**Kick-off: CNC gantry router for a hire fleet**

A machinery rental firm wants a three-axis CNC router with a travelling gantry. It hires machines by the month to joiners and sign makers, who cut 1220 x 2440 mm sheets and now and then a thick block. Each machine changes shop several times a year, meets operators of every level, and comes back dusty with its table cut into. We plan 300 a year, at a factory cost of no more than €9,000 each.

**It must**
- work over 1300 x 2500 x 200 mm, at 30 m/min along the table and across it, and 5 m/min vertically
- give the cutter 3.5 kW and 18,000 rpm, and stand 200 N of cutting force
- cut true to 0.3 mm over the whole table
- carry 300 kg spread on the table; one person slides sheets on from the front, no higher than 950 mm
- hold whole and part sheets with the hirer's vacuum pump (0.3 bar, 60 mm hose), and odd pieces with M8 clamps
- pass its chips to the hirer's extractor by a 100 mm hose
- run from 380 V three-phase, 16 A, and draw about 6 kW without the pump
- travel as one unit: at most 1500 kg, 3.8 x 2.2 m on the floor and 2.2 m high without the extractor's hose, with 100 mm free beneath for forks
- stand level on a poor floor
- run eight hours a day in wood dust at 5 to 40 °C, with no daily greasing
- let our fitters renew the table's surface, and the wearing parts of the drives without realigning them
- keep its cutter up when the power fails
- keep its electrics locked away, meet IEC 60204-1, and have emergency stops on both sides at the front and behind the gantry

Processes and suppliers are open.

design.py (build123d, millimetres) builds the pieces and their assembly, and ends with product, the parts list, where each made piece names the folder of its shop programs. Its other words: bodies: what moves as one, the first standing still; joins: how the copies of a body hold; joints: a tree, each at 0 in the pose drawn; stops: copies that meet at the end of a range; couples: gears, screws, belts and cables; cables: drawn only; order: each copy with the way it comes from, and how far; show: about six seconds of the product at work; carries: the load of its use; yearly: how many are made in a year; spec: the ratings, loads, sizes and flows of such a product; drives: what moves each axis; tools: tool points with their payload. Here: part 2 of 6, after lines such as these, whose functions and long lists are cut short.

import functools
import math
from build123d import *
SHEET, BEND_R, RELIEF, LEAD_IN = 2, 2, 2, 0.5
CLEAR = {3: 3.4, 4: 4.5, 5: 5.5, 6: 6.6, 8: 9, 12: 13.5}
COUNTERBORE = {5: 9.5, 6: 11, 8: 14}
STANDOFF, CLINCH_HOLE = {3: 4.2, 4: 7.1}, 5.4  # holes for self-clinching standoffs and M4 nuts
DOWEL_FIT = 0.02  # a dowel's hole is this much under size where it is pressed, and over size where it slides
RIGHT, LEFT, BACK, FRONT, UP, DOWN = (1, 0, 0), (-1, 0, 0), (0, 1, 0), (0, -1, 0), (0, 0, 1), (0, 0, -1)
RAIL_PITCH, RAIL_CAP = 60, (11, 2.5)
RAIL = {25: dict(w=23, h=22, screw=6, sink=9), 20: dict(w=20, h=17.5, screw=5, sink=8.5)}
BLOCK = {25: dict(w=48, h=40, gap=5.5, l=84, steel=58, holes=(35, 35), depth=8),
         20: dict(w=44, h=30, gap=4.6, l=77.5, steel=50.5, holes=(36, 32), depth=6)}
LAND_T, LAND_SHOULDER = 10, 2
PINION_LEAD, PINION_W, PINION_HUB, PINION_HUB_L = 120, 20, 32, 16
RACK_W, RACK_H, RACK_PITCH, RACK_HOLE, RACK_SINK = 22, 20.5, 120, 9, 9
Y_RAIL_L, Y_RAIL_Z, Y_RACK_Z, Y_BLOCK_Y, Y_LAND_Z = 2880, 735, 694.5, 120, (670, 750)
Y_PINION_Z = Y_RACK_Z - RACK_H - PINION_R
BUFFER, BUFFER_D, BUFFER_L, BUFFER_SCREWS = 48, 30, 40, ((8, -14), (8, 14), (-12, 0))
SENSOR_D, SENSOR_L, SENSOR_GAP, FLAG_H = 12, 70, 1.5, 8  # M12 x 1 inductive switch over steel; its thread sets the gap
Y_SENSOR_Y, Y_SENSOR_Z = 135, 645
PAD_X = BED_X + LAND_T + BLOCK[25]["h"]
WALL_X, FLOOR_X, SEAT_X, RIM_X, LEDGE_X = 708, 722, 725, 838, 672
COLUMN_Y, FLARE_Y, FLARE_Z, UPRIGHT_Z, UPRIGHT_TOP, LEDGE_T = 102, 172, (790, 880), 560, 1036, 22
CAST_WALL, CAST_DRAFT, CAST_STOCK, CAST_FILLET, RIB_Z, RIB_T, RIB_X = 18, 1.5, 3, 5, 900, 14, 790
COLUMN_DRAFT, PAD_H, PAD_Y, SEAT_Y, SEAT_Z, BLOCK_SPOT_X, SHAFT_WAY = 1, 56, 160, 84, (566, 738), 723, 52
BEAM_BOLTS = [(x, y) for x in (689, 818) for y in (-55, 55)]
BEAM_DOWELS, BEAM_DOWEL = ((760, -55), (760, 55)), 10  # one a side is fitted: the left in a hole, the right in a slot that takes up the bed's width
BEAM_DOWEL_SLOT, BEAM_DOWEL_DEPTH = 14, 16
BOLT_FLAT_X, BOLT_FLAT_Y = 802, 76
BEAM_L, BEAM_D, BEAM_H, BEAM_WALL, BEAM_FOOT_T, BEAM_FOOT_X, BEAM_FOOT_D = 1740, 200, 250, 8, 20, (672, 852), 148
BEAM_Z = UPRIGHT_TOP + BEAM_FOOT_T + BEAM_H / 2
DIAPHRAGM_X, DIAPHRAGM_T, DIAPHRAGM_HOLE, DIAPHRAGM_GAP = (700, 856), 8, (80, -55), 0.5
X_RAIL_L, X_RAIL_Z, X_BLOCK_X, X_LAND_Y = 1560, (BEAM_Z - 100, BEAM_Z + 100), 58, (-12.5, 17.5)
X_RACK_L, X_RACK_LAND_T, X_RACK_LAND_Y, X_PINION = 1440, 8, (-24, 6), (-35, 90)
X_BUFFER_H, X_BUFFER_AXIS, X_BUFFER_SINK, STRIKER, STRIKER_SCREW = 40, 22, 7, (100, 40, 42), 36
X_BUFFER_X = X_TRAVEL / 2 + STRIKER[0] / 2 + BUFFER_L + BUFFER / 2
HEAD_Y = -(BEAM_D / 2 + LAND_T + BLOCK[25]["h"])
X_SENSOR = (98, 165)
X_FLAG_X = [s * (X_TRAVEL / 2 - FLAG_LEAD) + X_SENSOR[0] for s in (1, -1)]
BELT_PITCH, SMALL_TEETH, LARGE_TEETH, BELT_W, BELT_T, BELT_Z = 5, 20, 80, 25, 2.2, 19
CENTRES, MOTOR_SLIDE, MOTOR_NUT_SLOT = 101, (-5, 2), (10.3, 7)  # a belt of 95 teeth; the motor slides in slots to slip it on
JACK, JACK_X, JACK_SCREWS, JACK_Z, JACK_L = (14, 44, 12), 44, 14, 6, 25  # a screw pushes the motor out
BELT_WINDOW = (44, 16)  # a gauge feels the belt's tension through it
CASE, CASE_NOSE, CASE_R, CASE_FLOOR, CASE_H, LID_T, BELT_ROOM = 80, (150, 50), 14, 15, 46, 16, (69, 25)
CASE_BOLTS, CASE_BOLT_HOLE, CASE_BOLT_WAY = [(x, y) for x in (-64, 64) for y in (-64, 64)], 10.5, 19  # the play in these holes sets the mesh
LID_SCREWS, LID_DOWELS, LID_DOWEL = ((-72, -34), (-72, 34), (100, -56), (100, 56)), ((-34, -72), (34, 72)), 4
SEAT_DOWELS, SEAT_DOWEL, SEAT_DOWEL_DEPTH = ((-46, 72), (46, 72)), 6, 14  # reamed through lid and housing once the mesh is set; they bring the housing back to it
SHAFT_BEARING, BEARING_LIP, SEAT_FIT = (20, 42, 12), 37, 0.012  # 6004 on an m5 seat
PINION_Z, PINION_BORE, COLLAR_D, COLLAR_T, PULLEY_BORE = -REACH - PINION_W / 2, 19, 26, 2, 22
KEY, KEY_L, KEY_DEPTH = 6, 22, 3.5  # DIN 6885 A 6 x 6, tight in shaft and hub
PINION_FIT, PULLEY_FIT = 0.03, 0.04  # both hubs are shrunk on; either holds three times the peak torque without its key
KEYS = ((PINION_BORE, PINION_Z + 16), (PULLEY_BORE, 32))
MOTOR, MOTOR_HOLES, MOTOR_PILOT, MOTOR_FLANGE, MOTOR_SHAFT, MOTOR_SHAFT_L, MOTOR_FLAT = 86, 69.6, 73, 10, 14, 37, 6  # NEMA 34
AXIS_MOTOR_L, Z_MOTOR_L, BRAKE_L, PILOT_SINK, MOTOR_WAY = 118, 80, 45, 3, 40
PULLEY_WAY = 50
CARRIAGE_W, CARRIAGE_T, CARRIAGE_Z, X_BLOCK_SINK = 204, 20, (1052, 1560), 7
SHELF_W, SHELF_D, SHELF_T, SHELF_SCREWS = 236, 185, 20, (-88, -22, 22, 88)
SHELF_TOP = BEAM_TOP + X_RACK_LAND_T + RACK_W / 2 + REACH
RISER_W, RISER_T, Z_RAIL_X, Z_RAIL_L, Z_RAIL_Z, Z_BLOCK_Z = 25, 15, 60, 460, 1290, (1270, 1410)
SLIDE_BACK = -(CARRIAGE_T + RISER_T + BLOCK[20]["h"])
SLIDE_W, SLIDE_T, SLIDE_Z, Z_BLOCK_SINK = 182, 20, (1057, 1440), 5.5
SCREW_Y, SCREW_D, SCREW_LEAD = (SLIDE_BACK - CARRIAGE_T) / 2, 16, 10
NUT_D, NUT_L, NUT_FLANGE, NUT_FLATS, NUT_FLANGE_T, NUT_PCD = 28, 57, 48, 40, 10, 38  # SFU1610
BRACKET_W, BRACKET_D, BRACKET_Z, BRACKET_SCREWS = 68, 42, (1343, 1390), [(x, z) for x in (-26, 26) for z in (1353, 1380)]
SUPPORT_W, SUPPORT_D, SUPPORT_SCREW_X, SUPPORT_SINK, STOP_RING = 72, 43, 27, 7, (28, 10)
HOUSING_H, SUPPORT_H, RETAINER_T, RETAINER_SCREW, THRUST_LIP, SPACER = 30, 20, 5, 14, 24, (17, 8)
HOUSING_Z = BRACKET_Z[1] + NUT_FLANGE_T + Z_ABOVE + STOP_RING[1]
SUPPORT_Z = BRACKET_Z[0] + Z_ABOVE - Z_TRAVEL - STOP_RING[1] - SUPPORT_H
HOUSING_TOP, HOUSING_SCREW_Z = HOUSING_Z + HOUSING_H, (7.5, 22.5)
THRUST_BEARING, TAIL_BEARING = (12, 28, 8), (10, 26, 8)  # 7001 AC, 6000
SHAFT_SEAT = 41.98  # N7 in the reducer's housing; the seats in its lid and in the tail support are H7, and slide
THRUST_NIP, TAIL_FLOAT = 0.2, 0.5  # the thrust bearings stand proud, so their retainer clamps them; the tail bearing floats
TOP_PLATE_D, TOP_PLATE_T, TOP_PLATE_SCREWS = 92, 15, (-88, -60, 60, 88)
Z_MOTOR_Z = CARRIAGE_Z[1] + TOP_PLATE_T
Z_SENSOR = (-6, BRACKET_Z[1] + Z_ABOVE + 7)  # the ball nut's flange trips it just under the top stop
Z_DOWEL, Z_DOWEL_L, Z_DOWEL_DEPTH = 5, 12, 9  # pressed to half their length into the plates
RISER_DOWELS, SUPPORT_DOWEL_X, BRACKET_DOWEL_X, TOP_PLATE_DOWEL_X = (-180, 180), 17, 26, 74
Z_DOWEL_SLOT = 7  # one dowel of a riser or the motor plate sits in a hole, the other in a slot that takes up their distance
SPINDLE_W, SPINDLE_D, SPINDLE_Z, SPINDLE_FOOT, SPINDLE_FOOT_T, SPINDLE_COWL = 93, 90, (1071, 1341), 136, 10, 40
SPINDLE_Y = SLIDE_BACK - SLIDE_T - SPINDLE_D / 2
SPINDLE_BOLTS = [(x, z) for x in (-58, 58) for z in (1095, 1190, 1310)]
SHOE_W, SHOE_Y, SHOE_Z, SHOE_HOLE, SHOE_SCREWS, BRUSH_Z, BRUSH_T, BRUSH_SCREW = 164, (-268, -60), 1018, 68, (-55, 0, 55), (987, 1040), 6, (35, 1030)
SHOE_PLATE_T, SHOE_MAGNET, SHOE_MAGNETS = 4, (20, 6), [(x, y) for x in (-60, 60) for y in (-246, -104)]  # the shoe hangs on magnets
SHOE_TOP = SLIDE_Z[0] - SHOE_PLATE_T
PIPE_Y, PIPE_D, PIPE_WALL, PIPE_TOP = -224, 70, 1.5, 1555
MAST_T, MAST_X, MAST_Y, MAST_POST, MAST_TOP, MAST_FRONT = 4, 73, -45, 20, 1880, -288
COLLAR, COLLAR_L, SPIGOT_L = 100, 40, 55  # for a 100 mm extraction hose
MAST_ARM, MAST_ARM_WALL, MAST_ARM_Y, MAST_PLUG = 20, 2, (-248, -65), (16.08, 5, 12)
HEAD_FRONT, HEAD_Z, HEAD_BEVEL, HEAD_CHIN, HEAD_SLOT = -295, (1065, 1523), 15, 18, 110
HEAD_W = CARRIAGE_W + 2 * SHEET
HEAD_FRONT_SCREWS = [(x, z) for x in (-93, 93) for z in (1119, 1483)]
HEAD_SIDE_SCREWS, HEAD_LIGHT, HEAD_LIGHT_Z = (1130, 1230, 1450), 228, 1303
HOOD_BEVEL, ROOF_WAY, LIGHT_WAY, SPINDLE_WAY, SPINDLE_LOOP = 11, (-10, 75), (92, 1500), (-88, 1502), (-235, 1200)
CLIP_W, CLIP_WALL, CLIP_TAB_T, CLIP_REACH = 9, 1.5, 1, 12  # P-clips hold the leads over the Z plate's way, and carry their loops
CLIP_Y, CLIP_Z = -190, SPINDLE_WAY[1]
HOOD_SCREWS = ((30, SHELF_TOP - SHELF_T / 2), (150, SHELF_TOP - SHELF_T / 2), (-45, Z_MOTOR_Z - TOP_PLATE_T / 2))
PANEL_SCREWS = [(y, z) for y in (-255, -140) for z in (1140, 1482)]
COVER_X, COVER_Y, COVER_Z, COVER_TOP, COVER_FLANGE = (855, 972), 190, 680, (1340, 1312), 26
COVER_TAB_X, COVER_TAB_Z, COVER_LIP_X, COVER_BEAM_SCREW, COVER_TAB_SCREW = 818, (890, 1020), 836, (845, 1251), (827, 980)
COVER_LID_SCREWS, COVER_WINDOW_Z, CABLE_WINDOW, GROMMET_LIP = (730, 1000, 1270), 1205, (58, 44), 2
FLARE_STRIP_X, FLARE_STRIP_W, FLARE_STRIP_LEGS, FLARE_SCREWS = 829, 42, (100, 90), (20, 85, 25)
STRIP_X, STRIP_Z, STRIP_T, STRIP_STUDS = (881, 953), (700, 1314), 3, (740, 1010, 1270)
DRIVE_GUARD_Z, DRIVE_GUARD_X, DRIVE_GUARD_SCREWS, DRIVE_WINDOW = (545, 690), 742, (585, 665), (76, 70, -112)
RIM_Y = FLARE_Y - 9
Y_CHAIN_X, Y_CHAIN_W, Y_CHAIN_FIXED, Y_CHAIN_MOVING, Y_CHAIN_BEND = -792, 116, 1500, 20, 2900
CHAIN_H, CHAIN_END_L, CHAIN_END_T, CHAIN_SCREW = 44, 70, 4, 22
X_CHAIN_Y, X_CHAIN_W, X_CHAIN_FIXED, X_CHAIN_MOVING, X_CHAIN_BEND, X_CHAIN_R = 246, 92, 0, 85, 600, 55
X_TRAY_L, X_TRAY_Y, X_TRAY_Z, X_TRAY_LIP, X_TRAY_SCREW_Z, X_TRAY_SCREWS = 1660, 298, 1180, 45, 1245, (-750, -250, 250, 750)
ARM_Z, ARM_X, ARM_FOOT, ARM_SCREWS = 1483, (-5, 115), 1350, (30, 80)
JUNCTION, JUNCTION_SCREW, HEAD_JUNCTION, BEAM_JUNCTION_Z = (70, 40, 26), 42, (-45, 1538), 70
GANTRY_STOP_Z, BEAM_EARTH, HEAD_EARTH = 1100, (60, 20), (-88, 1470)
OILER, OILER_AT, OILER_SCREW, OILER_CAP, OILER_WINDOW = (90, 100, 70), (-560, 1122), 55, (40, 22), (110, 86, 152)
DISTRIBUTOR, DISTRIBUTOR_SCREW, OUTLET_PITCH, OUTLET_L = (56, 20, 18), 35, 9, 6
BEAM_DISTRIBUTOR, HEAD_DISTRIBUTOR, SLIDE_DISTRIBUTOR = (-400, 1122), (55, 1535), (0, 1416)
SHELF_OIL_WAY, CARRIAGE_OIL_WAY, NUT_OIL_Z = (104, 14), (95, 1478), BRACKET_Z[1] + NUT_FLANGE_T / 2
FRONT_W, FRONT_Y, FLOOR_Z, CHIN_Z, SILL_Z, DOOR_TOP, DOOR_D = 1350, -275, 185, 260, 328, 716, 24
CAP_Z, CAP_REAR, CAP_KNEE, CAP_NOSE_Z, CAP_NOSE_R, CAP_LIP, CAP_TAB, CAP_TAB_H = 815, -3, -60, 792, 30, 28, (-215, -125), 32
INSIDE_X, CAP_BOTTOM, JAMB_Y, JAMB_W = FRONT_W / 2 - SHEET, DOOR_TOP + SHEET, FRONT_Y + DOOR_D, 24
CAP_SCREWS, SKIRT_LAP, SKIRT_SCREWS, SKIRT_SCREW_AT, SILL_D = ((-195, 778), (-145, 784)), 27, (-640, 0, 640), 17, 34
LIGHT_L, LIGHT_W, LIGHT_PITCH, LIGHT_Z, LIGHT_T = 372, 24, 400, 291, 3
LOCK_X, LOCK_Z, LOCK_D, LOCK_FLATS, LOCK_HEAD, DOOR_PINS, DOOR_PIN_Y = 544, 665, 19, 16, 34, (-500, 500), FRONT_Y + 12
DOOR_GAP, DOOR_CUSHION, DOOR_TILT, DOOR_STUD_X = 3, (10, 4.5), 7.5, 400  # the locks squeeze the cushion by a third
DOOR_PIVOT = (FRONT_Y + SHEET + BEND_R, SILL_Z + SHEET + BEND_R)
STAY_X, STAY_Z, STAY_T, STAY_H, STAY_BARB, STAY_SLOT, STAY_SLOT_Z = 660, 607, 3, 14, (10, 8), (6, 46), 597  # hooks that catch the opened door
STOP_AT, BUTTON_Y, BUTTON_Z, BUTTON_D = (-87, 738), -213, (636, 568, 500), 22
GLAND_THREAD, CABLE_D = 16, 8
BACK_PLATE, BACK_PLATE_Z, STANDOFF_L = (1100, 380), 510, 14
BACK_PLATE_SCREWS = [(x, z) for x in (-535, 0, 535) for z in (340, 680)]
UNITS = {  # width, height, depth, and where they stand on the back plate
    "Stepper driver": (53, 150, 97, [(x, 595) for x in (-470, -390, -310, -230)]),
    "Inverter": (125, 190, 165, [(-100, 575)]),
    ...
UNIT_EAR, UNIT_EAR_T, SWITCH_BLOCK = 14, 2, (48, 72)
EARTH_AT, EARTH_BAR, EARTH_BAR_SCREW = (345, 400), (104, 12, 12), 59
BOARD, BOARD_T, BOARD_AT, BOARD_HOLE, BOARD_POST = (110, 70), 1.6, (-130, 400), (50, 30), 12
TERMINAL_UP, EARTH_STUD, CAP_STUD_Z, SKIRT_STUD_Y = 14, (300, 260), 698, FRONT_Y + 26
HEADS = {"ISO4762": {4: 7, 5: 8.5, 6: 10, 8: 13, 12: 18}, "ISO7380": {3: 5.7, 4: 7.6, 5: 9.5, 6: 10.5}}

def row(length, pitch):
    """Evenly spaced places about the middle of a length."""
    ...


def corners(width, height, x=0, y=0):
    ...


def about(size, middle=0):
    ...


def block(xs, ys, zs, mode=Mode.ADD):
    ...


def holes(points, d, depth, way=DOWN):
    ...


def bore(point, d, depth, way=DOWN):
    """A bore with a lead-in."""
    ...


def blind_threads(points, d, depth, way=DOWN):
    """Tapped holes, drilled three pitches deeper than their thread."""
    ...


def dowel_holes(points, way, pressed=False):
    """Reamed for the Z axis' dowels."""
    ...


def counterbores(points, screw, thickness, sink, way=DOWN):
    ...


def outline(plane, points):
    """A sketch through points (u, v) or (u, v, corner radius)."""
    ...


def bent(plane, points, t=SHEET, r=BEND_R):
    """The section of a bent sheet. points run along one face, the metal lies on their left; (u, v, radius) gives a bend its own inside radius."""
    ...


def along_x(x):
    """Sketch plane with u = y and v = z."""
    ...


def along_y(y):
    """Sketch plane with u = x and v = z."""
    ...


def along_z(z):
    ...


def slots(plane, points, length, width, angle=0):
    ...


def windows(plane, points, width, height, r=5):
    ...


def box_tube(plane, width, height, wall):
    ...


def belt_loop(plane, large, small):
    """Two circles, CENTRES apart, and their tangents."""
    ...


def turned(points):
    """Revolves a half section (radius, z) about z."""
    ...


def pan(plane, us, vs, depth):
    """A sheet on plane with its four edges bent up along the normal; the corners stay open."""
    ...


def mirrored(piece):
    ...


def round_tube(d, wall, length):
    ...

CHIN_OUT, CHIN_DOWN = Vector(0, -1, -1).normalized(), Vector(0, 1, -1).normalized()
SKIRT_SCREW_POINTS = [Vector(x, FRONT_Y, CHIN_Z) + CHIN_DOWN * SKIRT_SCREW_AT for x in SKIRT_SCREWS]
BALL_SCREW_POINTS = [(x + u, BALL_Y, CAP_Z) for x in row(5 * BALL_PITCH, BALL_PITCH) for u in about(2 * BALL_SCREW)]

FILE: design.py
def make_cap():
    """Ledge for the loading balls, slope, round nose, and the lip that the door's locks catch behind."""
    section = [(CAP_REAR, CAP_Z), (CAP_KNEE, CAP_Z), (FRONT_Y, CAP_NOSE_Z, CAP_NOSE_R), (FRONT_Y, CAP_BOTTOM), (JAMB_Y, CAP_BOTTOM),
               (JAMB_Y, CAP_BOTTOM - CAP_LIP)]
    fall = Vector(0, FRONT_Y - CAP_KNEE, CAP_NOSE_Z - CAP_Z).normalized()
    start = Vector(0, CAP_KNEE, CAP_Z) + fall * ((CAP_TAB[1] - CAP_KNEE) / fall.Y)
    length, root = CAP_TAB[1] - CAP_TAB[0], INSIDE_X - 6
    with BuildPart() as piece:
        extrude(bent(along_x(-INSIDE_X), section), 2 * INSIDE_X, dir=RIGHT)
        for s in (-1, 1):
            relief = [(s * root, 1), (s * root, -SHEET - 1), (s * (INSIDE_X + 1), -SHEET - 1), (s * (INSIDE_X + 1), 1)]
            extrude(outline(Plane(start - fall * RELIEF, RIGHT, fall), relief), length + 2 * RELIEF, dir=fall, mode=Mode.SUBTRACT)
            tab = [(s * INSIDE_X, -CAP_TAB_H), (s * INSIDE_X, 0), (s * (root - 10), 0)]
            extrude(bent(Plane(start, RIGHT, fall), tab[::s]), length, dir=fall)
            holes([(s * INSIDE_X, y, z) for y, z in CAP_SCREWS], CLINCH_HOLE, SHEET, (-s, 0, 0))
        holes(BALL_SCREW_POINTS, CLEAR[4], SHEET)
        holes([(EARTH_STUD[0], JAMB_Y, CAP_STUD_Z)], 4, SHEET, BACK)
    return piece.part


def make_skirt():
    lap = Vector(0, FRONT_Y, CHIN_Z) + CHIN_DOWN * SKIRT_LAP
    with BuildPart() as piece:
        extrude(bent(along_x(0.5 - INSIDE_X), [(FRONT_Y + SILL_D, SILL_Z), (FRONT_Y, SILL_Z), (FRONT_Y, CHIN_Z), (lap.Y, lap.Z)]), 2 * INSIDE_X - 1,
                dir=RIGHT)
        extrude(slots(along_y(FRONT_Y), [(x, LIGHT_Z) for x in row(3 * LIGHT_PITCH, LIGHT_PITCH)], LIGHT_L + 0.6, LIGHT_W + 0.6), -SHEET,
                mode=Mode.SUBTRACT)
        holes(SKIRT_SCREW_POINTS, CLEAR[4], SHEET, -CHIN_OUT)
        holes([(x, DOOR_PIN_Y, SILL_Z) for x in DOOR_PINS], CLINCH_HOLE, SHEET)
        holes([(EARTH_STUD[0], SKIRT_STUD_Y, SILL_Z)], 4, SHEET)
    return piece.part


def double_d(plane, points, play=0):
    """The section of a cam lock's body: 19 round, 16 across its flats."""
    with BuildSketch() as sketch:
        with Locations(*points):
            Circle((LOCK_D + play) / 2)
            Rectangle(LOCK_FLATS + play, 2 * LOCK_D, mode=Mode.INTERSECT)
    return plane * sketch.sketch


def make_door():
    """With its locks open it tilts out until its stays catch; it is then lifted off two screw heads in the sill."""
    with BuildPart() as piece:
        pan(Plane((0, FRONT_Y, 0), x_dir=UP, z_dir=BACK), (SILL_Z, DOOR_TOP), about(2 * INSIDE_X - 1), DOOR_D - DOOR_GAP)
        for x in about(2 * LOCK_X):
            extrude(double_d(along_y(FRONT_Y), [(x, LOCK_Z)], 0.4), SHEET, dir=BACK, mode=Mode.SUBTRACT)
        holes([(x, DOOR_PIN_Y, SILL_Z) for x in DOOR_PINS], HEADS["ISO4762"][4] + 1, SHEET, UP)
        holes([(DOOR_STUD_X, DOOR_PIN_Y, SILL_Z)], 4, SHEET, UP)
    return piece.part


def stay_point(y, z):
    """Where the point of the shut door lies that comes to (y, z) as it tilts out."""
    point = Vector(y - DOOR_PIVOT[0], z - DOOR_PIVOT[1]).rotate(Axis.Z, -DOOR_TILT)
    return DOOR_PIVOT[0] + point.X, DOOR_PIVOT[1] + point.Y


def make_door_stay():
    """Reaches through a slot in the jamb; its barb lands behind the slot's lower edge."""
    root, (length, drop), catch = FRONT_Y + SHEET, STAY_BARB, JAMB_Y + SHEET
    throat, low, high = STAY_SLOT_Z + 1, STAY_SLOT_Z + 1 - drop, STAY_SLOT_Z + 1 + STAY_H
    hook = [stay_point(catch, throat), stay_point(catch, low), (*stay_point(catch + length, low), 3), (*stay_point(catch + length, high), 6)]
    with BuildPart() as piece:
        extrude(outline(along_x(-STAY_T / 2), [(root, STAY_Z - STAY_H), (root + STAY_H, STAY_Z - 4), *hook, (root, STAY_Z + STAY_H)]), STAY_T, dir=RIGHT)
    return piece.part


def diffuser(length):
    with BuildPart() as piece:
        with BuildSketch():
            SlotOverall(length, LIGHT_W)
        extrude(amount=LIGHT_T)
    return piece.part


def make_front_diffuser():
    return diffuser(LIGHT_L)


def make_head_diffuser():
    return diffuser(HEAD_LIGHT)


def unit_screws(name):
    """Two screws in the ears of a narrow unit, four in a wide one."""
    width, height = UNITS[name][:2]
    return sorted(set(corners((width - 20) * (width > 100), height + UNIT_EAR)))


UNIT_SCREW_POINTS = [(x + u, z + v) for name, (*_, spots) in UNITS.items() for x, z in spots for u, v in unit_screws(name)]
BOARD_POINTS = corners(2 * BOARD_HOLE[0], 2 * BOARD_HOLE[1], *BOARD_AT)


def make_back_plate():
    with BuildPart() as piece:
        extrude(windows(Plane.XY, [(0, BACK_PLATE_Z)], *BACK_PLATE), -SHEET)
        holes([(x, z, 0) for x, z in BACK_PLATE_SCREWS], CLEAR[4], SHEET)
        holes([(x, z, 0) for x, z in [*UNIT_SCREW_POINTS, *((EARTH_AT[0] + u, EARTH_AT[1]) for u in about(2 * EARTH_BAR_SCREW))]], CLINCH_HOLE, SHEET)
        holes([(x, z, 0) for x, z in BOARD_POINTS], STANDOFF[3], SHEET)
    return piece.part


def make_relay_board():
    with BuildPart() as piece:
        block(about(BOARD[0]), about(BOARD[1]), (0, BOARD_T))
        holes([(x, y, BOARD_T) for x, y in corners(2 * BOARD_HOLE[0], 2 * BOARD_HOLE[1])], 3.2, BOARD_T)
    return piece.part


# ---------------------------------------------------------------- gantry
def lean(height, angle):
    return height * math.tan(math.radians(angle))


def upright_outline(x, inset, top, bottom, r):
    """The upright's side view at x, drawn in by inset."""
    shift = inset * math.tan(math.atan2(FLARE_Y - COLUMN_Y, FLARE_Z[1] - FLARE_Z[0]) / 2)
    half = [(FLARE_Y - inset, bottom, r), (FLARE_Y - inset, FLARE_Z[0] - shift, 25), (COLUMN_Y - inset, FLARE_Z[1] - shift, 25),
            (COLUMN_Y - inset, top, r)]
    return outline(along_x(x), half + [(-y, z, corner) for y, z, corner in half[::-1]])


def cast_pad(x0, x1, half, zs):
    """A pad that rises from x0 to x1, with draft."""
    d = lean(abs(x1 - x0), 3)
    loft([windows(along_x(x), [(0, sum(zs) / 2)], 2 * (half - e), zs[1] - zs[0] - 2 * e, 4) for x, e in ((x0, 0), (x1, d))], ruled=True)


@functools.cache
def upright_casting():
    """As it leaves the sand: a pan that opens outward, parted at its inner face, with stock on pad, seat and top."""
    outer, inner = lean(RIM_X - WALL_X, COLUMN_DRAFT), lean(RIM_X - FLOOR_X, CAST_DRAFT)
    top, ceiling, open_end = UPRIGHT_TOP + CAST_STOCK + 1, UPRIGHT_TOP - LEDGE_T - CAST_STOCK - 2, UPRIGHT_Z - 40
    with BuildPart() as room:
        loft([upright_outline(FLOOR_X, CAST_WALL, ceiling, open_end, 10), upright_outline(RIM_X, CAST_WALL - inner, ceiling + inner, open_end, 10)],
             ruled=True)
        fillet(room.faces().sort_by(Axis.X)[0].edges(), CAST_FILLET)
    with BuildPart() as piece:
        loft([upright_outline(WALL_X, 0, top, UPRIGHT_Z, 6), upright_outline(RIM_X, outer, top - outer, UPRIGHT_Z + outer, 6)], ruled=True)
        add(room.part, mode=Mode.SUBTRACT)
        cast_pad(FLOOR_X - 1, RIB_X, COLUMN_Y - 4, about(RIB_T + 4, RIB_Z))
        cast_pad(FLOOR_X - 1, SEAT_X + CAST_STOCK, SEAT_Y, SEAT_Z)
        for y in about(2 * Y_BLOCK_Y):
            loft([windows(along_x(x), [(y, Y_RAIL_Z)], PAD_H - e, PAD_H - e, 6) for x, e in ((FLOOR_X - 1, 0), (SEAT_X, 1))], ruled=True)
        cast_pad(WALL_X, PAD_X - CAST_STOCK, PAD_Y, about(PAD_H, Y_RAIL_Z))
        cast_pad(WALL_X, LEDGE_X, COLUMN_Y - 1, (ceiling, top - 0.5))
        for x, z in ((WALL_X, Y_RAIL_Z), (FLOOR_X, sum(SEAT_Z) / 2)):
            wall = max(piece.faces().filter_by(Plane.YZ).filter_by_position(Axis.X, x - 0.1, x + 0.1), key=lambda face: face.area)
            fillet(min(wall.inner_wires(), key=lambda root: abs(root.bounding_box().center().Z - z)).edges(), 2.5)
    return piece.part


FLARE_OUT = Vector(0, FLARE_Z[0] - FLARE_Z[1], FLARE_Y - COLUMN_Y).normalized()
FLARE_UP = Vector(0, FLARE_Y - COLUMN_Y, FLARE_Z[1] - FLARE_Z[0]).normalized()
FLARE_INSET = lean(FLARE_STRIP_X - FLARE_STRIP_W / 2 - WALL_X, COLUMN_DRAFT)
KNEE = Vector(0, FLARE_INSET - FLARE_Y, FLARE_Z[0] - lean(FLARE_INSET, FLARE_UP.get_angle(Vector(UP)) / 2))
FLARE_POINTS = [*((KNEE + FLARE_UP * along, FLARE_OUT) for along in FLARE_SCREWS[:2]), (KNEE - Vector(UP) * FLARE_SCREWS[2], Vector(FRONT))]
Y_BLOCK_SCREWS = [p for y in about(2 * Y_BLOCK_Y) for p in corners(*BLOCK[25]["holes"], y, Y_RAIL_Z)]


def make_upright():
    under = UPRIGHT_TOP - LEDGE_T
    with BuildPart() as piece:
        add(upright_casting())
        block((LEDGE_X, RIM_X), about(2 * FLARE_Y), (UPRIGHT_TOP, UPRIGHT_TOP + 10), Mode.SUBTRACT)
        block((PAD_X - 10, PAD_X), about(2 * FLARE_Y), about(2 * PAD_H, Y_RAIL_Z), Mode.SUBTRACT)
        block((SEAT_X, SEAT_X + 10), about(2 * SEAT_Y + 2), (SEAT_Z[0] - 1, SEAT_Z[1] + 1), Mode.SUBTRACT)
        block((LEDGE_X, WALL_X - 4), about(2 * FLARE_Y), (under - 10, under), Mode.SUBTRACT)
        extrude(windows(along_x(BOLT_FLAT_X), [(0, under - 15)], 2 * BOLT_FLAT_Y, 30, 10), RIM_X - BOLT_FLAT_X, mode=Mode.SUBTRACT)
        holes([(PAD_X, y, z) for y, z in Y_BLOCK_SCREWS], CLEAR[6], SEAT_X - PAD_X, RIGHT)
        holes([(BLOCK_SPOT_X, y, z) for y, z in Y_BLOCK_SCREWS], COUNTERBORE[6], SEAT_X - BLOCK_SPOT_X, RIGHT)
        holes([(WALL_X, 0, Y_PINION_Z)], SHAFT_WAY, SEAT_X - WALL_X, RIGHT)
        holes([(PAD_X, v, Y_PINION_Z + u) for u, v in CASE_BOLTS], 8, SEAT_X - PAD_X, RIGHT)
        holes([(PAD_X, -v, Y_PINION_Z + u) for u, v in SEAT_DOWELS], SEAT_DOWEL - DOWEL_FIT, SEAT_X - PAD_X, RIGHT)
        holes([(WALL_X, y, Y_SENSOR_Z) for y in about(2 * Y_SENSOR_Y)], SENSOR_D, FLOOR_X - WALL_X, RIGHT)
        holes([(x, y, UPRIGHT_TOP) for x, y in BEAM_BOLTS], CLEAR[12], LEDGE_T)
        holes([(x, y, UPRIGHT_TOP) for x, y in BEAM_DOWELS], BEAM_DOWEL - DOWEL_FIT, LEDGE_T + 10)
        blind_threads([(RIM_X, y, z) for y in about(2 * RIM_Y) for z in DRIVE_GUARD_SCREWS], 5, 12, LEFT)
        for s in (-1, 1):
            holes([(COVER_TAB_SCREW[0], s * COLUMN_Y, COVER_TAB_SCREW[1])], 5, CAST_WALL + 2, (0, -s, 0))
            for point, out in FLARE_POINTS:
                holes([(FLARE_STRIP_X, s * point.Y, point.Z)], 5, CAST_WALL + 2, (0, -s * out.Y, -out.Z))
    return piece.part


def make_flare_strip():
    """Closes the gap between the upright's foot and its cover."""
    top = KNEE + FLARE_UP * FLARE_STRIP_LEGS[0]
    with BuildPart() as piece:
        extrude(bent(along_x(-FLARE_STRIP_W / 2), [(KNEE.Y, KNEE.Z - FLARE_STRIP_LEGS[1]), (KNEE.Y, KNEE.Z), (top.Y, top.Z)]), FLARE_STRIP_W,
                dir=RIGHT)
        for point, out in FLARE_POINTS:
            holes([point], CLEAR[5], SHEET, out)
    return piece.part


def make_beam():
    front, top = -BEAM_D / 2, BEAM_H / 2
    with BuildPart() as piece:
        extrude(box_tube(along_x(-BEAM_L / 2), BEAM_D, BEAM_H, BEAM_WALL), BEAM_L)
        holes([(s * (X_BUFFER_X - u), front, v) for s in (-1, 1) for u, v in BUFFER_SCREWS], 6, BEAM_WALL, BACK)
        holes([(x, front, COVER_BEAM_SCREW[1] - BEAM_Z) for x in about(2 * COVER_BEAM_SCREW[0])], 5, BEAM_D, BACK)
        holes([(x, -front, X_TRAY_SCREW_Z - BEAM_Z) for x in X_TRAY_SCREWS], 5, BEAM_WALL, FRONT)
        holes([(x, -front, OILER_AT[1] - BEAM_Z) for x in about(2 * OILER_SCREW, OILER_AT[0])], 5, BEAM_WALL, FRONT)
        holes([(x, -front, BEAM_DISTRIBUTOR[1] - BEAM_Z) for x in about(2 * DISTRIBUTOR_SCREW, BEAM_DISTRIBUTOR[0])], 4, BEAM_WALL, FRONT)
        holes([(x, HEAD_Y + X_SENSOR[1], top) for x in X_FLAG_X], 8, BEAM_WALL)
        holes([(s * x, y, -top) for s in (-1, 1) for x, y in BEAM_BOLTS], CLEAR[12], BEAM_WALL, UP)  # drill and tap of the feet run out here
    return piece.part


def make_diaphragm():
    """It slides into the beam with a little play, and is welded standing on the beam's floor."""
    inset = BEAM_WALL + DIAPHRAGM_GAP
    with BuildPart() as piece:
        extrude(windows(Plane.XY, [(0, -DIAPHRAGM_GAP)], BEAM_D - 2 * inset, BEAM_H - 2 * inset, BEAM_WALL), DIAPHRAGM_T)
        holes([(0, DIAPHRAGM_HOLE[1], 0)], DIAPHRAGM_HOLE[0], DIAPHRAGM_T, UP)
        holes([(x, BEAM_JUNCTION_Z, 0) for x in about(2 * JUNCTION_SCREW)], 4, DIAPHRAGM_T, UP)
        holes([(*BEAM_EARTH, 0)], 5, DIAPHRAGM_T, UP)
    return piece.part


def dowel_slot():
    return slots(Plane.XY, BEAM_DOWELS[1:], BEAM_DOWEL_SLOT, BEAM_DOWEL + DOWEL_FIT)


def make_beam_foot():
    with BuildPart() as piece:
        block(BEAM_FOOT_X, about(BEAM_FOOT_D), (0, BEAM_FOOT_T))
        holes([(x, y, 0) for x, y in BEAM_BOLTS], 12, BEAM_FOOT_T, UP)
        bore((*BEAM_DOWELS[0], 0), BEAM_DOWEL + DOWEL_FIT, BEAM_DOWEL_DEPTH, UP)
        extrude(dowel_slot(), BEAM_DOWEL_DEPTH, mode=Mode.SUBTRACT)
    return piece.part


def make_x_rail_land():
    with BuildPart() as piece:
        block(about(X_RAIL_L), X_LAND_Y, (0, LAND_T))
        block(about(X_RAIL_L), (RAIL[25]["w"] / 2, X_LAND_Y[1]), (0, LAND_T + LAND_SHOULDER))
        holes([(x, 0, LAND_T) for x in row(X_RAIL_L, RAIL_PITCH)], 6, LAND_T)
    return piece.part


def make_x_rack_land():
    with BuildPart() as piece:
        block(about(X_RACK_L), X_RACK_LAND_Y, (0, X_RACK_LAND_T))
        block(about(X_RACK_L), (0, X_RACK_LAND_Y[1]), (0, X_RACK_LAND_T + LAND_SHOULDER))
        holes([(x, -RACK_HOLE, X_RACK_LAND_T) for x in row(X_RACK_L, RACK_PITCH)], 6, X_RACK_LAND_T)
    return piece.part


def cover_roof(x, below=0):
    """Height of the upright cover's sloping top."""
    return COVER_TOP[0] + (COVER_TOP[1] - COVER_TOP[0]) * (x - COVER_X[0]) / (COVER_X[1] - COVER_X[0]) - below


def cover_cheek():
    """Front of the right cover: a tab on beam and upright, the return, the face, and a flange for the lid."""
    (inner, outer), face, seat = (COVER_X[0], COVER_X[1] - SHEET), -COVER_Y, -BEAM_D / 2
    tab_top = COVER_TOP[1] - 20
    trim = [(COVER_TAB_X - 1, COVER_TAB_Z[1] - 20), (COVER_LIP_X, COVER_TAB_Z[1]), (COVER_LIP_X, tab_top + 1), (COVER_TAB_X - 1, tab_top + 1)]
    notch = [(COVER_TAB_X - 1, COVER_TAB_Z[0] - 1), (COVER_TAB_X + 12, COVER_TAB_Z[0] - 1), (COVER_TAB_X + 12, COVER_TAB_Z[0] + 40),
             (COVER_TAB_X - 1, COVER_TAB_Z[0] + 52)]
    roof = [(inner - 1, cover_roof(inner + 4, 3)), (inner + 4, cover_roof(inner + 4, 3)), (outer - 4, cover_roof(outer, 5)),
            (outer + 1, cover_roof(outer, 5)), (outer + 1, COVER_TOP[0] + 1), (inner - 1, COVER_TOP[0] + 1)]
    with BuildPart() as piece:
        extrude(bent(along_z(COVER_Z), [(inner, seat - 7), (inner, face), (outer, face), (outer, face + COVER_FLANGE)]), COVER_TOP[0] - COVER_Z,
                dir=UP)
        extrude(bent(along_z(COVER_TAB_Z[0]), [(COVER_TAB_X, seat - SHEET), (inner, seat - SHEET), (inner, seat - 20)]), tab_top - COVER_TAB_Z[0],
                dir=UP)
        for cut in (trim, notch):
            extrude(outline(along_y(seat - SHEET), cut), SHEET, dir=BACK, mode=Mode.SUBTRACT)
        extrude(outline(along_y(face), roof), COVER_Y, dir=BACK, mode=Mode.SUBTRACT)
        holes([(x, seat, z) for x, z in (COVER_BEAM_SCREW, COVER_TAB_SCREW)], CLEAR[5], SHEET, FRONT)
        holes([(outer, face + COVER_FLANGE - 10, z) for z in COVER_LID_SCREWS], CLINCH_HOLE, SHEET, LEFT)
        holes([(sum(STRIP_X) / 2, face, z) for z in STRIP_STUDS], CLEAR[4], SHEET, BACK)
        holes([(sum(STRIP_X) / 2, face, GANTRY_STOP_Z)], BUTTON_D + 0.4, SHEET, BACK)  # a stop button at the rear; the white strip hides it in front
    return piece.part


def make_right_cheek():
    """It is also the rear of the left cover, where the cables leave by its window."""
    with BuildPart() as piece:
        add(cover_cheek())
        extrude(windows(along_y(-COVER_Y), [(sum(STRIP_X) / 2, COVER_WINDOW_Z)], *CABLE_WINDOW), -SHEET, mode=Mode.SUBTRACT)
    return piece.part


def make_left_cheek():
    return mirrored(cover_cheek())


def make_cover_lid():
    with BuildPart() as piece:
        extrude(bent(along_y(-COVER_Y), [(COVER_X[1], COVER_Z), (COVER_X[1], COVER_TOP[1]), (COVER_X[0], COVER_TOP[0])]), 2 * COVER_Y, dir=BACK)
        holes([(COVER_X[1], y, z) for y in about(2 * (COVER_Y - COVER_FLANGE + 10)) for z in COVER_LID_SCREWS], CLEAR[4], SHEET, LEFT)
    return piece.part


def make_white_strip():
    """Its studs go through; turned over, it serves the other side."""
    inner, outer = STRIP_X
    with BuildPart() as piece:
        extrude(outline(along_y(0),
                        [(inner, STRIP_Z[0], 3), (outer, STRIP_Z[0], 3), (outer, STRIP_Z[1] + cover_roof(outer) - cover_roof(inner), 3),
                         (inner, STRIP_Z[1], 3)]), STRIP_T / 2, both=True)
        holes([(sum(STRIP_X) / 2, -STRIP_T / 2, z) for z in STRIP_STUDS], 4, STRIP_T, BACK)
    return piece.part


def make_drive_guard():
    """Closes the upright's foot; on the left the chain hangs under it."""
    with BuildPart() as piece:
        extrude(bent(along_y(-FLARE_Y), [(DRIVE_GUARD_X, DRIVE_GUARD_Z[0]), (RIM_X + SHEET, DRIVE_GUARD_Z[0]), (RIM_X + SHEET, DRIVE_GUARD_Z[1])]),
                2 * FLARE_Y, dir=BACK)
        holes([(RIM_X, y, z) for y in about(2 * RIM_Y) for z in DRIVE_GUARD_SCREWS], CLEAR[5], SHEET, RIGHT)
        holes([(x, -Y_CHAIN_MOVING, DRIVE_GUARD_Z[0]) for x in about(2 * CHAIN_SCREW, -Y_CHAIN_X)], CLINCH_HOLE, SHEET, UP)
        extrude(windows(along_z(DRIVE_GUARD_Z[0]), [(-Y_CHAIN_X, -DRIVE_WINDOW[2])], *DRIVE_WINDOW[:2]), SHEET, mode=Mode.SUBTRACT)
    return piece.part


def make_x_chain_tray():
    back = BEAM_D / 2
    with BuildPart() as piece:
        extrude(bent(along_x(-X_TRAY_L / 2),
                     [(back, X_TRAY_SCREW_Z + 12), (back, X_TRAY_Z), (X_TRAY_Y, X_TRAY_Z), (X_TRAY_Y, X_TRAY_Z + X_TRAY_LIP)]), X_TRAY_L, dir=RIGHT)
        holes([(x, back, X_TRAY_SCREW_Z) for x in X_TRAY_SCREWS], CLEAR[5], SHEET, BACK)
        holes([(X_CHAIN_FIXED, y, X_TRAY_Z) for y in about(2 * CHAIN_SCREW, X_CHAIN_Y)], CLINCH_HOLE, SHEET, UP)
        extrude(windows(along_z(X_TRAY_Z), [(OILER_AT[0], OILER_WINDOW[2])], *OILER_WINDOW[:2], 10), SHEET, mode=Mode.SUBTRACT)
    return piece.part


# ---------------------------------------------------------------- reducers: z = 0 is the mounting face, and the motor lies toward +x
def case_outline(z):
    half = [(-CASE, -CASE, CASE_R), (CASE, -CASE, CASE_R), (CASE_NOSE[0], -CASE_NOSE[1], CASE_R)]
    return outline(along_z(z), half + [(x, -y, r) for x, y, r in half[::-1]])


def make_reducer_housing():
    with BuildPart() as piece:
        extrude(case_outline(0), CASE_H, dir=UP)
        extrude(belt_loop(along_z(CASE_FLOOR), *BELT_ROOM), CASE_H, dir=UP, mode=Mode.SUBTRACT)
        bore((0, 0, CASE_FLOOR), SHAFT_SEAT, SHAFT_BEARING[2])
        holes([(0, 0, CASE_FLOOR)], BEARING_LIP, CASE_FLOOR)
        holes([(x, y, CASE_H) for x, y in CASE_BOLTS], CASE_BOLT_HOLE, CASE_H)
        blind_threads([(x, y, CASE_H) for x, y in LID_SCREWS], 5, 14)
        holes([(x, y, CASE_H) for x, y in LID_DOWELS], LID_DOWEL - DOWEL_FIT, 12)
        holes([(x, y, CASE_H) for x, y in SEAT_DOWELS], SEAT_DOWEL + DOWEL_FIT, CASE_H)
        holes([(BELT_WINDOW[0], -CASE, BELT_Z + BELT_W / 2)], BELT_WINDOW[1], CASE - BELT_ROOM[1], BACK)
    return piece.part


def motor_slot(x, y, width, more=0):
    """A slot in which what stands at (x, y) slides with the motor."""
    return slots(Plane.XY, [(x + sum(MOTOR_SLIDE) / 2, y)], width + MOTOR_SLIDE[1] - MOTOR_SLIDE[0] + more, width)


MOTOR_SCREWS = corners(MOTOR_HOLES, MOTOR_HOLES, CENTRES)


def make_reducer_lid():
    """It lifts off for a new belt and leaves the housing bolted in mesh. The motor's nuts slide under it and can't turn."""
    with BuildPart() as piece:
        extrude(case_outline(0), LID_T, dir=UP)
        bore((0, 0, 0), SHAFT_BEARING[1], SHAFT_BEARING[2], UP)
        holes([(0, 0, 0)], BEARING_LIP, LID_T, UP)
        extrude(along_z(LID_T) * motor_slot(CENTRES, 0, MOTOR_PILOT + 0.2), -PILOT_SINK, mode=Mode.SUBTRACT)
        holes([(CENTRES, 0, LID_T)], PULLEY_WAY, LID_T)
        holes([(JACK_X, y, LID_T) for y in about(2 * JACK_SCREWS)], 5, LID_T)
        for x, y in MOTOR_SCREWS:
            extrude(motor_slot(x, y, CLEAR[6]), LID_T, mode=Mode.SUBTRACT)
            extrude(motor_slot(x, y, MOTOR_NUT_SLOT[0], 2), MOTOR_NUT_SLOT[1], mode=Mode.SUBTRACT)
        holes([(x, y, LID_T) for x, y in CASE_BOLTS], CASE_BOLT_WAY, LID_T)
        holes([(x, y, LID_T) for x, y in LID_SCREWS], CLEAR[5], LID_T)
        holes([(x, y, LID_T) for x, y in LID_DOWELS], LID_DOWEL + DOWEL_FIT, LID_T)
        holes([(x, y, LID_T) for x, y in SEAT_DOWELS], CLEAR[6], LID_T)
    return piece.part


def make_jack_block():
    with BuildPart() as piece:
        block(about(JACK[0]), about(JACK[1]), (0, JACK[2]))
        holes([(0, y, JACK[2]) for y in about(2 * JACK_SCREWS)], CLEAR[5], JACK[2])
        holes([(-JACK[0] / 2, 0, JACK_Z)], 5, JACK[0], RIGHT)
    return piece.part


def shaft_section():
    """Pinion seat, bearing seat, collar, pulley seat, bearing seat."""
    pinion, seat, collar, pulley = (PINION_BORE + PINION_FIT) / 2, (SHAFT_BEARING[0] + SEAT_FIT) / 2, COLLAR_D / 2, (PULLEY_BORE + PULLEY_FIT) / 2
    shoulder, end = PINION_Z + PINION_W + PINION_HUB_L, CASE_H + SHAFT_BEARING[2]
    return [(0, PINION_Z), (pinion - LEAD_IN, PINION_Z), (pinion, PINION_Z + LEAD_IN), (pinion, shoulder), (seat, shoulder + LEAD_IN),
            (seat, CASE_FLOOR), (collar, CASE_FLOOR),
            (collar, CASE_FLOOR + COLLAR_T), (pulley, CASE_FLOOR + COLLAR_T), (pulley, CASE_H - LEAD_IN), (pulley - LEAD_IN, CASE_H),
            (seat, CASE_H), (seat, end - LEAD_IN),
            (seat - LEAD_IN, end), (0, end)]


def make_pinion_shaft():
    with BuildPart() as piece:
        turned(shaft_section())
        for d, z in KEYS:
            extrude(slots(along_x(d / 2 - KEY_DEPTH), [(0, z)], KEY_L, KEY, 90), KEY, mode=Mode.SUBTRACT)
    return piece.part


# ---------------------------------------------------------------- head
X_BLOCK_SCREWS = [p for x in about(2 * X_BLOCK_X) for z in X_RAIL_Z for p in corners(*BLOCK[25]["holes"], x, z)]
Z_BLOCK_SCREWS = [p for x in about(2 * Z_RAIL_X) for z in Z_BLOCK_Z for p in corners(*BLOCK[20]["holes"][::-1], x, z)]
Z_RAIL_SCREWS = [(x, Z_RAIL_Z + z) for x in about(2 * Z_RAIL_X) for z in row(Z_RAIL_L, RAIL_PITCH)]
SUPPORT_SCREWS = [(x, z) for x in about(2 * SUPPORT_SCREW_X) for z in (SUPPORT_Z + SUPPORT_H / 2, *(HOUSING_Z + z for z in HOUSING_SCREW_Z))]
NUT_SCREWS = [(NUT_PCD / 2 * math.cos(math.radians(a)), NUT_PCD / 2 * math.sin(math.radians(a))) for a in (-45, 0, 45, 135, 180, 225)]
SHELF_BOLTS = [(X_PINION[0] + u, X_PINION[1] + v) for u, v in CASE_BOLTS]
MAST_POSTS = [(x, MAST_Y) for x in about(2 * MAST_X)]
SUPPORT_DOWEL_Z = (SUPPORT_H - 5, 7.5)  # in the tail support, and in the thrust housing: clear of their bearings
CARRIAGE_DOWELS = [*((x, Z_RAIL_Z + z) for x in about(2 * Z_RAIL_X) for z in RISER_DOWELS),
                   *((x, foot + z) for foot, z in zip((SUPPORT_Z, HOUSING_Z), SUPPORT_DOWEL_Z) for x in about(2 * SUPPORT_DOWEL_X))]
TOP_PLATE_DOWELS = [(x, -CARRIAGE_T / 2) for x in about(2 * TOP_PLATE_DOWEL_X)]
BRACKET_DOWELS = [(x, sum(BRACKET_Z) / 2) for x in about(2 * BRACKET_DOWEL_X)]
# The left blocks and the spindle's foot are pushed sideways against two pins each before their screws are tightened.
BLOCK_PINS = [(-Z_RAIL_X - (BLOCK[20]["w"] + Z_DOWEL) / 2, z) for z in Z_BLOCK_Z]
SPINDLE_PINS = [(-(SPINDLE_FOOT + Z_DOWEL) / 2, z) for z in (SPINDLE_Z[0] + 10, SPINDLE_Z[1] - 10)]

def make_carriage_plate():
    front = -CARRIAGE_T
    with BuildPart() as piece:
        block(about(CARRIAGE_W), (front, 0), CARRIAGE_Z)
        counterbores([(x, front, z) for x, z in X_BLOCK_SCREWS], 6, CARRIAGE_T, X_BLOCK_SINK, BACK)
        counterbores([(x, front, SHELF_TOP - SHELF_T / 2) for x in SHELF_SCREWS], 8, CARRIAGE_T, 9, BACK)
        holes([(x, front, z) for x, z in Z_RAIL_SCREWS], 5, CARRIAGE_T, BACK)
        holes([(x, front, z) for x, z in [*SUPPORT_SCREWS, *((x, BEAM_Z) for x in about(2 * STRIKER_SCREW))]], 6, CARRIAGE_T, BACK)
        holes([(x, front, HEAD_JUNCTION[1]) for x in about(2 * JUNCTION_SCREW, HEAD_JUNCTION[0])], 4, CARRIAGE_T, BACK)
        holes([(Z_SENSOR[0], front, Z_SENSOR[1])], SENSOR_D, CARRIAGE_T, BACK)
        holes([(LIGHT_WAY[0], front, LIGHT_WAY[1])], CLEAR[8], CARRIAGE_T, BACK)
        holes([(SPINDLE_WAY[0], front, SPINDLE_WAY[1])], GLAND_THREAD, CARRIAGE_T, BACK)
        holes([(CARRIAGE_OIL_WAY[0], front, CARRIAGE_OIL_WAY[1])], CLEAR[6], CARRIAGE_T, BACK)
        holes([(x, front, HEAD_DISTRIBUTOR[1]) for x in about(2 * DISTRIBUTOR_SCREW, HEAD_DISTRIBUTOR[0])], 4, CARRIAGE_T, BACK)
        holes([(HEAD_EARTH[0], front, HEAD_EARTH[1])], 5, CARRIAGE_T, BACK)
        dowel_holes([(x, front, z) for x, z in CARRIAGE_DOWELS], BACK, pressed=True)
        dowel_holes([(x, y, CARRIAGE_Z[1]) for x, y in TOP_PLATE_DOWELS], DOWN, pressed=True)
        blind_threads([(x, front / 2, CARRIAGE_Z[1]) for x in TOP_PLATE_SCREWS], 6, 13)
        for s in (-1, 1):
            blind_threads([(s * CARRIAGE_W / 2, front / 2, z) for z in HEAD_SIDE_SCREWS], 5, 12, (-s, 0, 0))
    return piece.part


def make_striker():
    with BuildPart() as piece:
        block(about(STRIKER[0]), about(STRIKER[1]), (0, STRIKER[2]))
        counterbores([(x, 0, STRIKER[2]) for x in about(2 * STRIKER_SCREW)], 6, STRIKER[2], 12)
    return piece.part


def make_shelf():
    with BuildPart() as piece:
        block(about(SHELF_W), (0, SHELF_D), (-SHELF_T, 0))
        holes([(*X_PINION, 0)], SHAFT_WAY, SHELF_T)
        holes([(x, y, 0) for x, y in SHELF_BOLTS], 8, SHELF_T)
        holes([(X_PINION[0] + x, X_PINION[1] + y, 0) for x, y in SEAT_DOWELS], SEAT_DOWEL - DOWEL_FIT, SHELF_T)
        holes([(*X_SENSOR, 0)], SENSOR_D, SHELF_T)
        holes([(*SHELF_OIL_WAY, 0)], CLEAR[12], SHELF_T)
        blind_threads([(x, 0, -SHELF_T / 2) for x in SHELF_SCREWS], 8, 16, BACK)
        blind_threads([(x, SHELF_D, -SHELF_T / 2) for x in ARM_SCREWS], 6, 12, FRONT)
        for s in (-1, 1):
            blind_threads([(s * SHELF_W / 2, y, -SHELF_T / 2) for y, _ in HOOD_SCREWS[:2]], 5, 10, (-s, 0, 0))
    return piece.part


def motor_plate_slot():
    return slots(Plane.XY.offset(-TOP_PLATE_T), [TOP_PLATE_DOWELS[1]], Z_DOWEL_SLOT, Z_DOWEL + DOWEL_FIT)


def make_z_motor_plate():
    with BuildPart() as piece:
        block(about(SHELF_W), (-TOP_PLATE_D, 0), (-TOP_PLATE_T, 0))
        bore((0, SCREW_Y, 0), MOTOR_PILOT + 0.1, PILOT_SINK)
        holes([(0, SCREW_Y, 0)], MOTOR_WAY, TOP_PLATE_T)
        holes([(x, y, 0) for x, y in corners(MOTOR_HOLES, MOTOR_HOLES, 0, SCREW_Y)], 6, TOP_PLATE_T)
        counterbores([(x, -CARRIAGE_T / 2, 0) for x in TOP_PLATE_SCREWS], 6, TOP_PLATE_T, 6.5)
        holes([(x, y, 0) for x, y in MAST_POSTS], CLEAR[8], TOP_PLATE_T)
        dowel_holes([(*TOP_PLATE_DOWELS[0], -TOP_PLATE_T)], UP)
        extrude(motor_plate_slot(), Z_DOWEL_DEPTH, mode=Mode.SUBTRACT)
        for s in (-1, 1):
            blind_threads([(s * SHELF_W / 2, HOOD_SCREWS[2][0], -TOP_PLATE_T / 2)], 5, 10, (-s, 0, 0))
    return piece.part


def riser_slot():
    return slots(Plane.XY, [(RISER_DOWELS[1], 0)], Z_DOWEL_SLOT, Z_DOWEL + DOWEL_FIT)


def make_riser():
    """Its shoulder lines the rail up."""
    with BuildPart() as piece:
        block(about(Z_RAIL_L), about(RISER_W), (0, RISER_T))
        block(about(Z_RAIL_L), (RAIL[20]["w"] / 2, RISER_W / 2), (0, RISER_T + LAND_SHOULDER))
        dowel_holes([(RISER_DOWELS[0], 0, 0)], UP)
        extrude(riser_slot(), Z_DOWEL_DEPTH, mode=Mode.SUBTRACT)
        holes([(x, 0, RISER_T) for x in row(Z_RAIL_L, RAIL_PITCH)], CLEAR[5], RISER_T)
    return piece.part


SUPPORT_Y = (-CARRIAGE_T - SCREW_Y - SUPPORT_D, -CARRIAGE_T - SCREW_Y)
RETAINER_SCREWS = corners(2 * RETAINER_SCREW, 2 * RETAINER_SCREW)


def make_thrust_housing():
    top = HOUSING_H - THRUST_NIP
    with BuildPart() as piece:
        block(about(SUPPORT_W), SUPPORT_Y, (0, top))
        bore((0, 0, top), THRUST_BEARING[1], 2 * THRUST_BEARING[2] - THRUST_NIP)
        holes([(0, 0, top)], THRUST_LIP, top)
        blind_threads([(x, y, top) for x, y in RETAINER_SCREWS], 4, 9)
        counterbores([(x, SUPPORT_Y[0], z) for x in about(2 * SUPPORT_SCREW_X) for z in HOUSING_SCREW_Z], 6, SUPPORT_D, SUPPORT_SINK, BACK)
        dowel_holes([(x, SUPPORT_Y[1], SUPPORT_DOWEL_Z[1]) for x in about(2 * SUPPORT_DOWEL_X)], FRONT)
    return piece.part


def make_retainer():
    with BuildPart() as piece:
        extrude(windows(Plane.XY, [(0, 0)], 2 * RETAINER_SCREW + 13, 2 * RETAINER_SCREW + 13), RETAINER_T)
        holes([(0, 0, 0)], THRUST_LIP, RETAINER_T, UP)
        holes([(x, y, 0) for x, y in RETAINER_SCREWS], CLEAR[4], RETAINER_T, UP)
    return piece.part


def make_bearing_spacer():
    return round_tube(SPACER[0], (SPACER[0] - THRUST_BEARING[0] - 0.1) / 2, SPACER[1])


def make_tail_support():
    with BuildPart() as piece:
        block(about(SUPPORT_W), SUPPORT_Y, (0, SUPPORT_H))
        bore((0, 0, 0), TAIL_BEARING[1], TAIL_BEARING[2] + 2 * TAIL_FLOAT, UP)
        holes([(0, 0, 0)], TAIL_BEARING[1] - 4, SUPPORT_H, UP)
        blind_threads([(x, y, 0) for x, y in RETAINER_SCREWS], 4, 9, UP)
        counterbores([(x, SUPPORT_Y[0], SUPPORT_H / 2) for x in about(2 * SUPPORT_SCREW_X)], 6, SUPPORT_D, SUPPORT_SINK, BACK)
        dowel_holes([(x, SUPPORT_Y[1], SUPPORT_DOWEL_Z[0]) for x in about(2 * SUPPORT_DOWEL_X)], FRONT)
    return piece.part


def make_nut_bracket():
    front, height = SLIDE_BACK - SCREW_Y, BRACKET_Z[1] - BRACKET_Z[0]
    with BuildPart() as piece:
        block(about(BRACKET_W), (front, front + BRACKET_D), (-height, 0))
        bore((0, 0, 0), NUT_D + 0.1, height)
        blind_threads([(x, y, 0) for x, y in NUT_SCREWS], 5, 12)
        blind_threads([(x, front, z - BRACKET_Z[1]) for x, z in BRACKET_SCREWS], 6, 13, BACK)
        dowel_holes([(x, front, z - BRACKET_Z[1]) for x, z in BRACKET_DOWELS], BACK)
    return piece.part


def make_z_plate():
    front = SLIDE_BACK - SLIDE_T
    with BuildPart() as piece:
        block(about(SLIDE_W), (front, SLIDE_BACK), SLIDE_Z)
        counterbores([(x, front, z) for x, z in Z_BLOCK_SCREWS], 5, SLIDE_T, Z_BLOCK_SINK, BACK)
        counterbores([(x, front, z) for x, z in BRACKET_SCREWS], 6, SLIDE_T, 6.5, BACK)
        holes([(x, front, z) for x, z in SPINDLE_BOLTS], 8, SLIDE_T, BACK)
        holes([(x, front, SLIDE_DISTRIBUTOR[1]) for x in about(2 * DISTRIBUTOR_SCREW, SLIDE_DISTRIBUTOR[0])], 4, SLIDE_T, BACK)
        holes([(0, front, NUT_OIL_Z)], CLEAR[6], SLIDE_T, BACK)
        dowel_holes([(x, SLIDE_BACK, z) for x, z in BRACKET_DOWELS + BLOCK_PINS], FRONT, pressed=True)
        dowel_holes([(x, front, z) for x, z in SPINDLE_PINS], BACK, pressed=True)
        blind_threads([(x, front + SLIDE_T / 2, SLIDE_Z[0]) for x in SHOE_SCREWS], 6, 14, UP)
    return piece.part


SHOE_SCREW_POINTS = [(x, SLIDE_BACK - SLIDE_T / 2, SHOE_TOP) for x in SHOE_SCREWS]


def make_shoe_plate():
    """Stays on the slide with the dust pipe; its magnets lie flush with its underside."""
    with BuildPart() as piece:
        extrude(windows(along_z(SHOE_TOP), [(0, sum(SHOE_Y) / 2)], SHOE_W, SHOE_Y[1] - SHOE_Y[0], 4), SHOE_PLATE_T)
        holes([(0, SPINDLE_Y, SHOE_TOP)], SHOE_HOLE, SHOE_PLATE_T, UP)
        holes([(0, PIPE_Y, SHOE_TOP)], PIPE_D - 2 * PIPE_WALL, SHOE_PLATE_T, UP)
        holes(SHOE_SCREW_POINTS, CLEAR[6], SHOE_PLATE_T, UP)
        holes([(x, y, SHOE_TOP) for x, y in SHOE_MAGNETS], SHOE_MAGNET[0] + 0.2, SHOE_PLATE_T, UP)
    return piece.part


def make_dust_shoe():
    """It is pulled off by hand for a change of cutter; the heads of the plate's screws locate it. Its rim stays above the face of the collet's nut."""
    with BuildPart() as piece:
        pan(Plane((0, 0, SHOE_TOP), x_dir=BACK, z_dir=DOWN), SHOE_Y, about(SHOE_W), SHOE_TOP - SHOE_Z)
        holes([(0, SPINDLE_Y, SHOE_TOP)], SHOE_HOLE, SHEET)
        holes([(0, PIPE_Y, SHOE_TOP)], PIPE_D - 2 * PIPE_WALL, SHEET)
        holes(SHOE_SCREW_POINTS, COUNTERBORE[6], SHEET)
        holes([(x, SHOE_Y[0], BRUSH_SCREW[1]) for x in about(2 * BRUSH_SCREW[0])], CLEAR[4], SHOE_Y[1] - SHOE_Y[0], BACK)
    return piece.part


def make_dust_pipe():
    return round_tube(PIPE_D, PIPE_WALL, PIPE_TOP - SLIDE_Z[0])


def make_hose_post():
    """Stands on the Z motor's plate, and rises through the hood."""
    length = MAST_TOP - MAST_T - Z_MOTOR_Z
    with BuildPart() as piece:
        block(about(MAST_POST), about(MAST_POST), (0, length))
        blind_threads([(0, 0, 0)], 8, 18, UP)
        blind_threads([(0, 0, length)], 8, 18)
    return piece.part


def make_hose_bracket():
    """A shelf on the two posts, over the dust pipe."""
    half, back = MAST_X + MAST_POST / 2, MAST_Y + MAST_POST / 2 + 4
    with BuildPart() as piece:
        extrude(outline(along_z(MAST_TOP), [(-half, MAST_FRONT, 40), (half, MAST_FRONT, 40), (half, back, 5), (-half, back, 5)]), MAST_T, dir=DOWN)
        holes([(0, PIPE_Y, MAST_TOP)], PIPE_D - 2 * PIPE_WALL, MAST_T)
        holes([(x, y, MAST_TOP) for x, y in MAST_POSTS], CLEAR[8], MAST_T)
    return piece.part


def make_bracket_arm():
    return round_tube(MAST_ARM, MAST_ARM_WALL, MAST_ARM_Y[1] - MAST_ARM_Y[0])


def make_hose_collar():
    return round_tube(COLLAR, PIPE_WALL, COLLAR_L)


def make_hose_spigot():
    return round_tube(PIPE_D, PIPE_WALL, SPIGOT_L)


def make_right_head_side():
    x, face, (low, high) = HEAD_W / 2, HEAD_FRONT + SHEET, HEAD_Z
    flange = (low + HEAD_CHIN + 4, high - HEAD_BEVEL - 4)
    edge = [(-1, low), (face + HEAD_CHIN + 2, low), (face + 6, flange[0] - 8), (face + 6, flange[1] + 8), (face + HEAD_BEVEL, high - SHEET),
            (-1, high - SHEET)]
    with BuildPart() as piece:
        extrude(outline(along_x(x - SHEET), edge), SHEET, dir=RIGHT)
        extrude(bent(along_z(flange[0]), [(x - 20, face), (x, face), (x, face + 20)]), flange[1] - flange[0], dir=UP)
        holes([(u, face, z) for u, z in HEAD_FRONT_SCREWS if u > 0], CLINCH_HOLE, SHEET, BACK)
        holes([(x, -CARRIAGE_T / 2, z) for z in HEAD_SIDE_SCREWS], CLEAR[5], SHEET, LEFT)
        holes([(x, y, z) for y, z in PANEL_SCREWS], CLEAR[4], SHEET, LEFT)
        holes([(x, CLIP_Y, CLIP_Z - CLIP_REACH)], CLINCH_HOLE, SHEET, LEFT)  # behind the white panel
    return piece.part


def make_left_head_side():
    return mirrored(make_right_head_side())
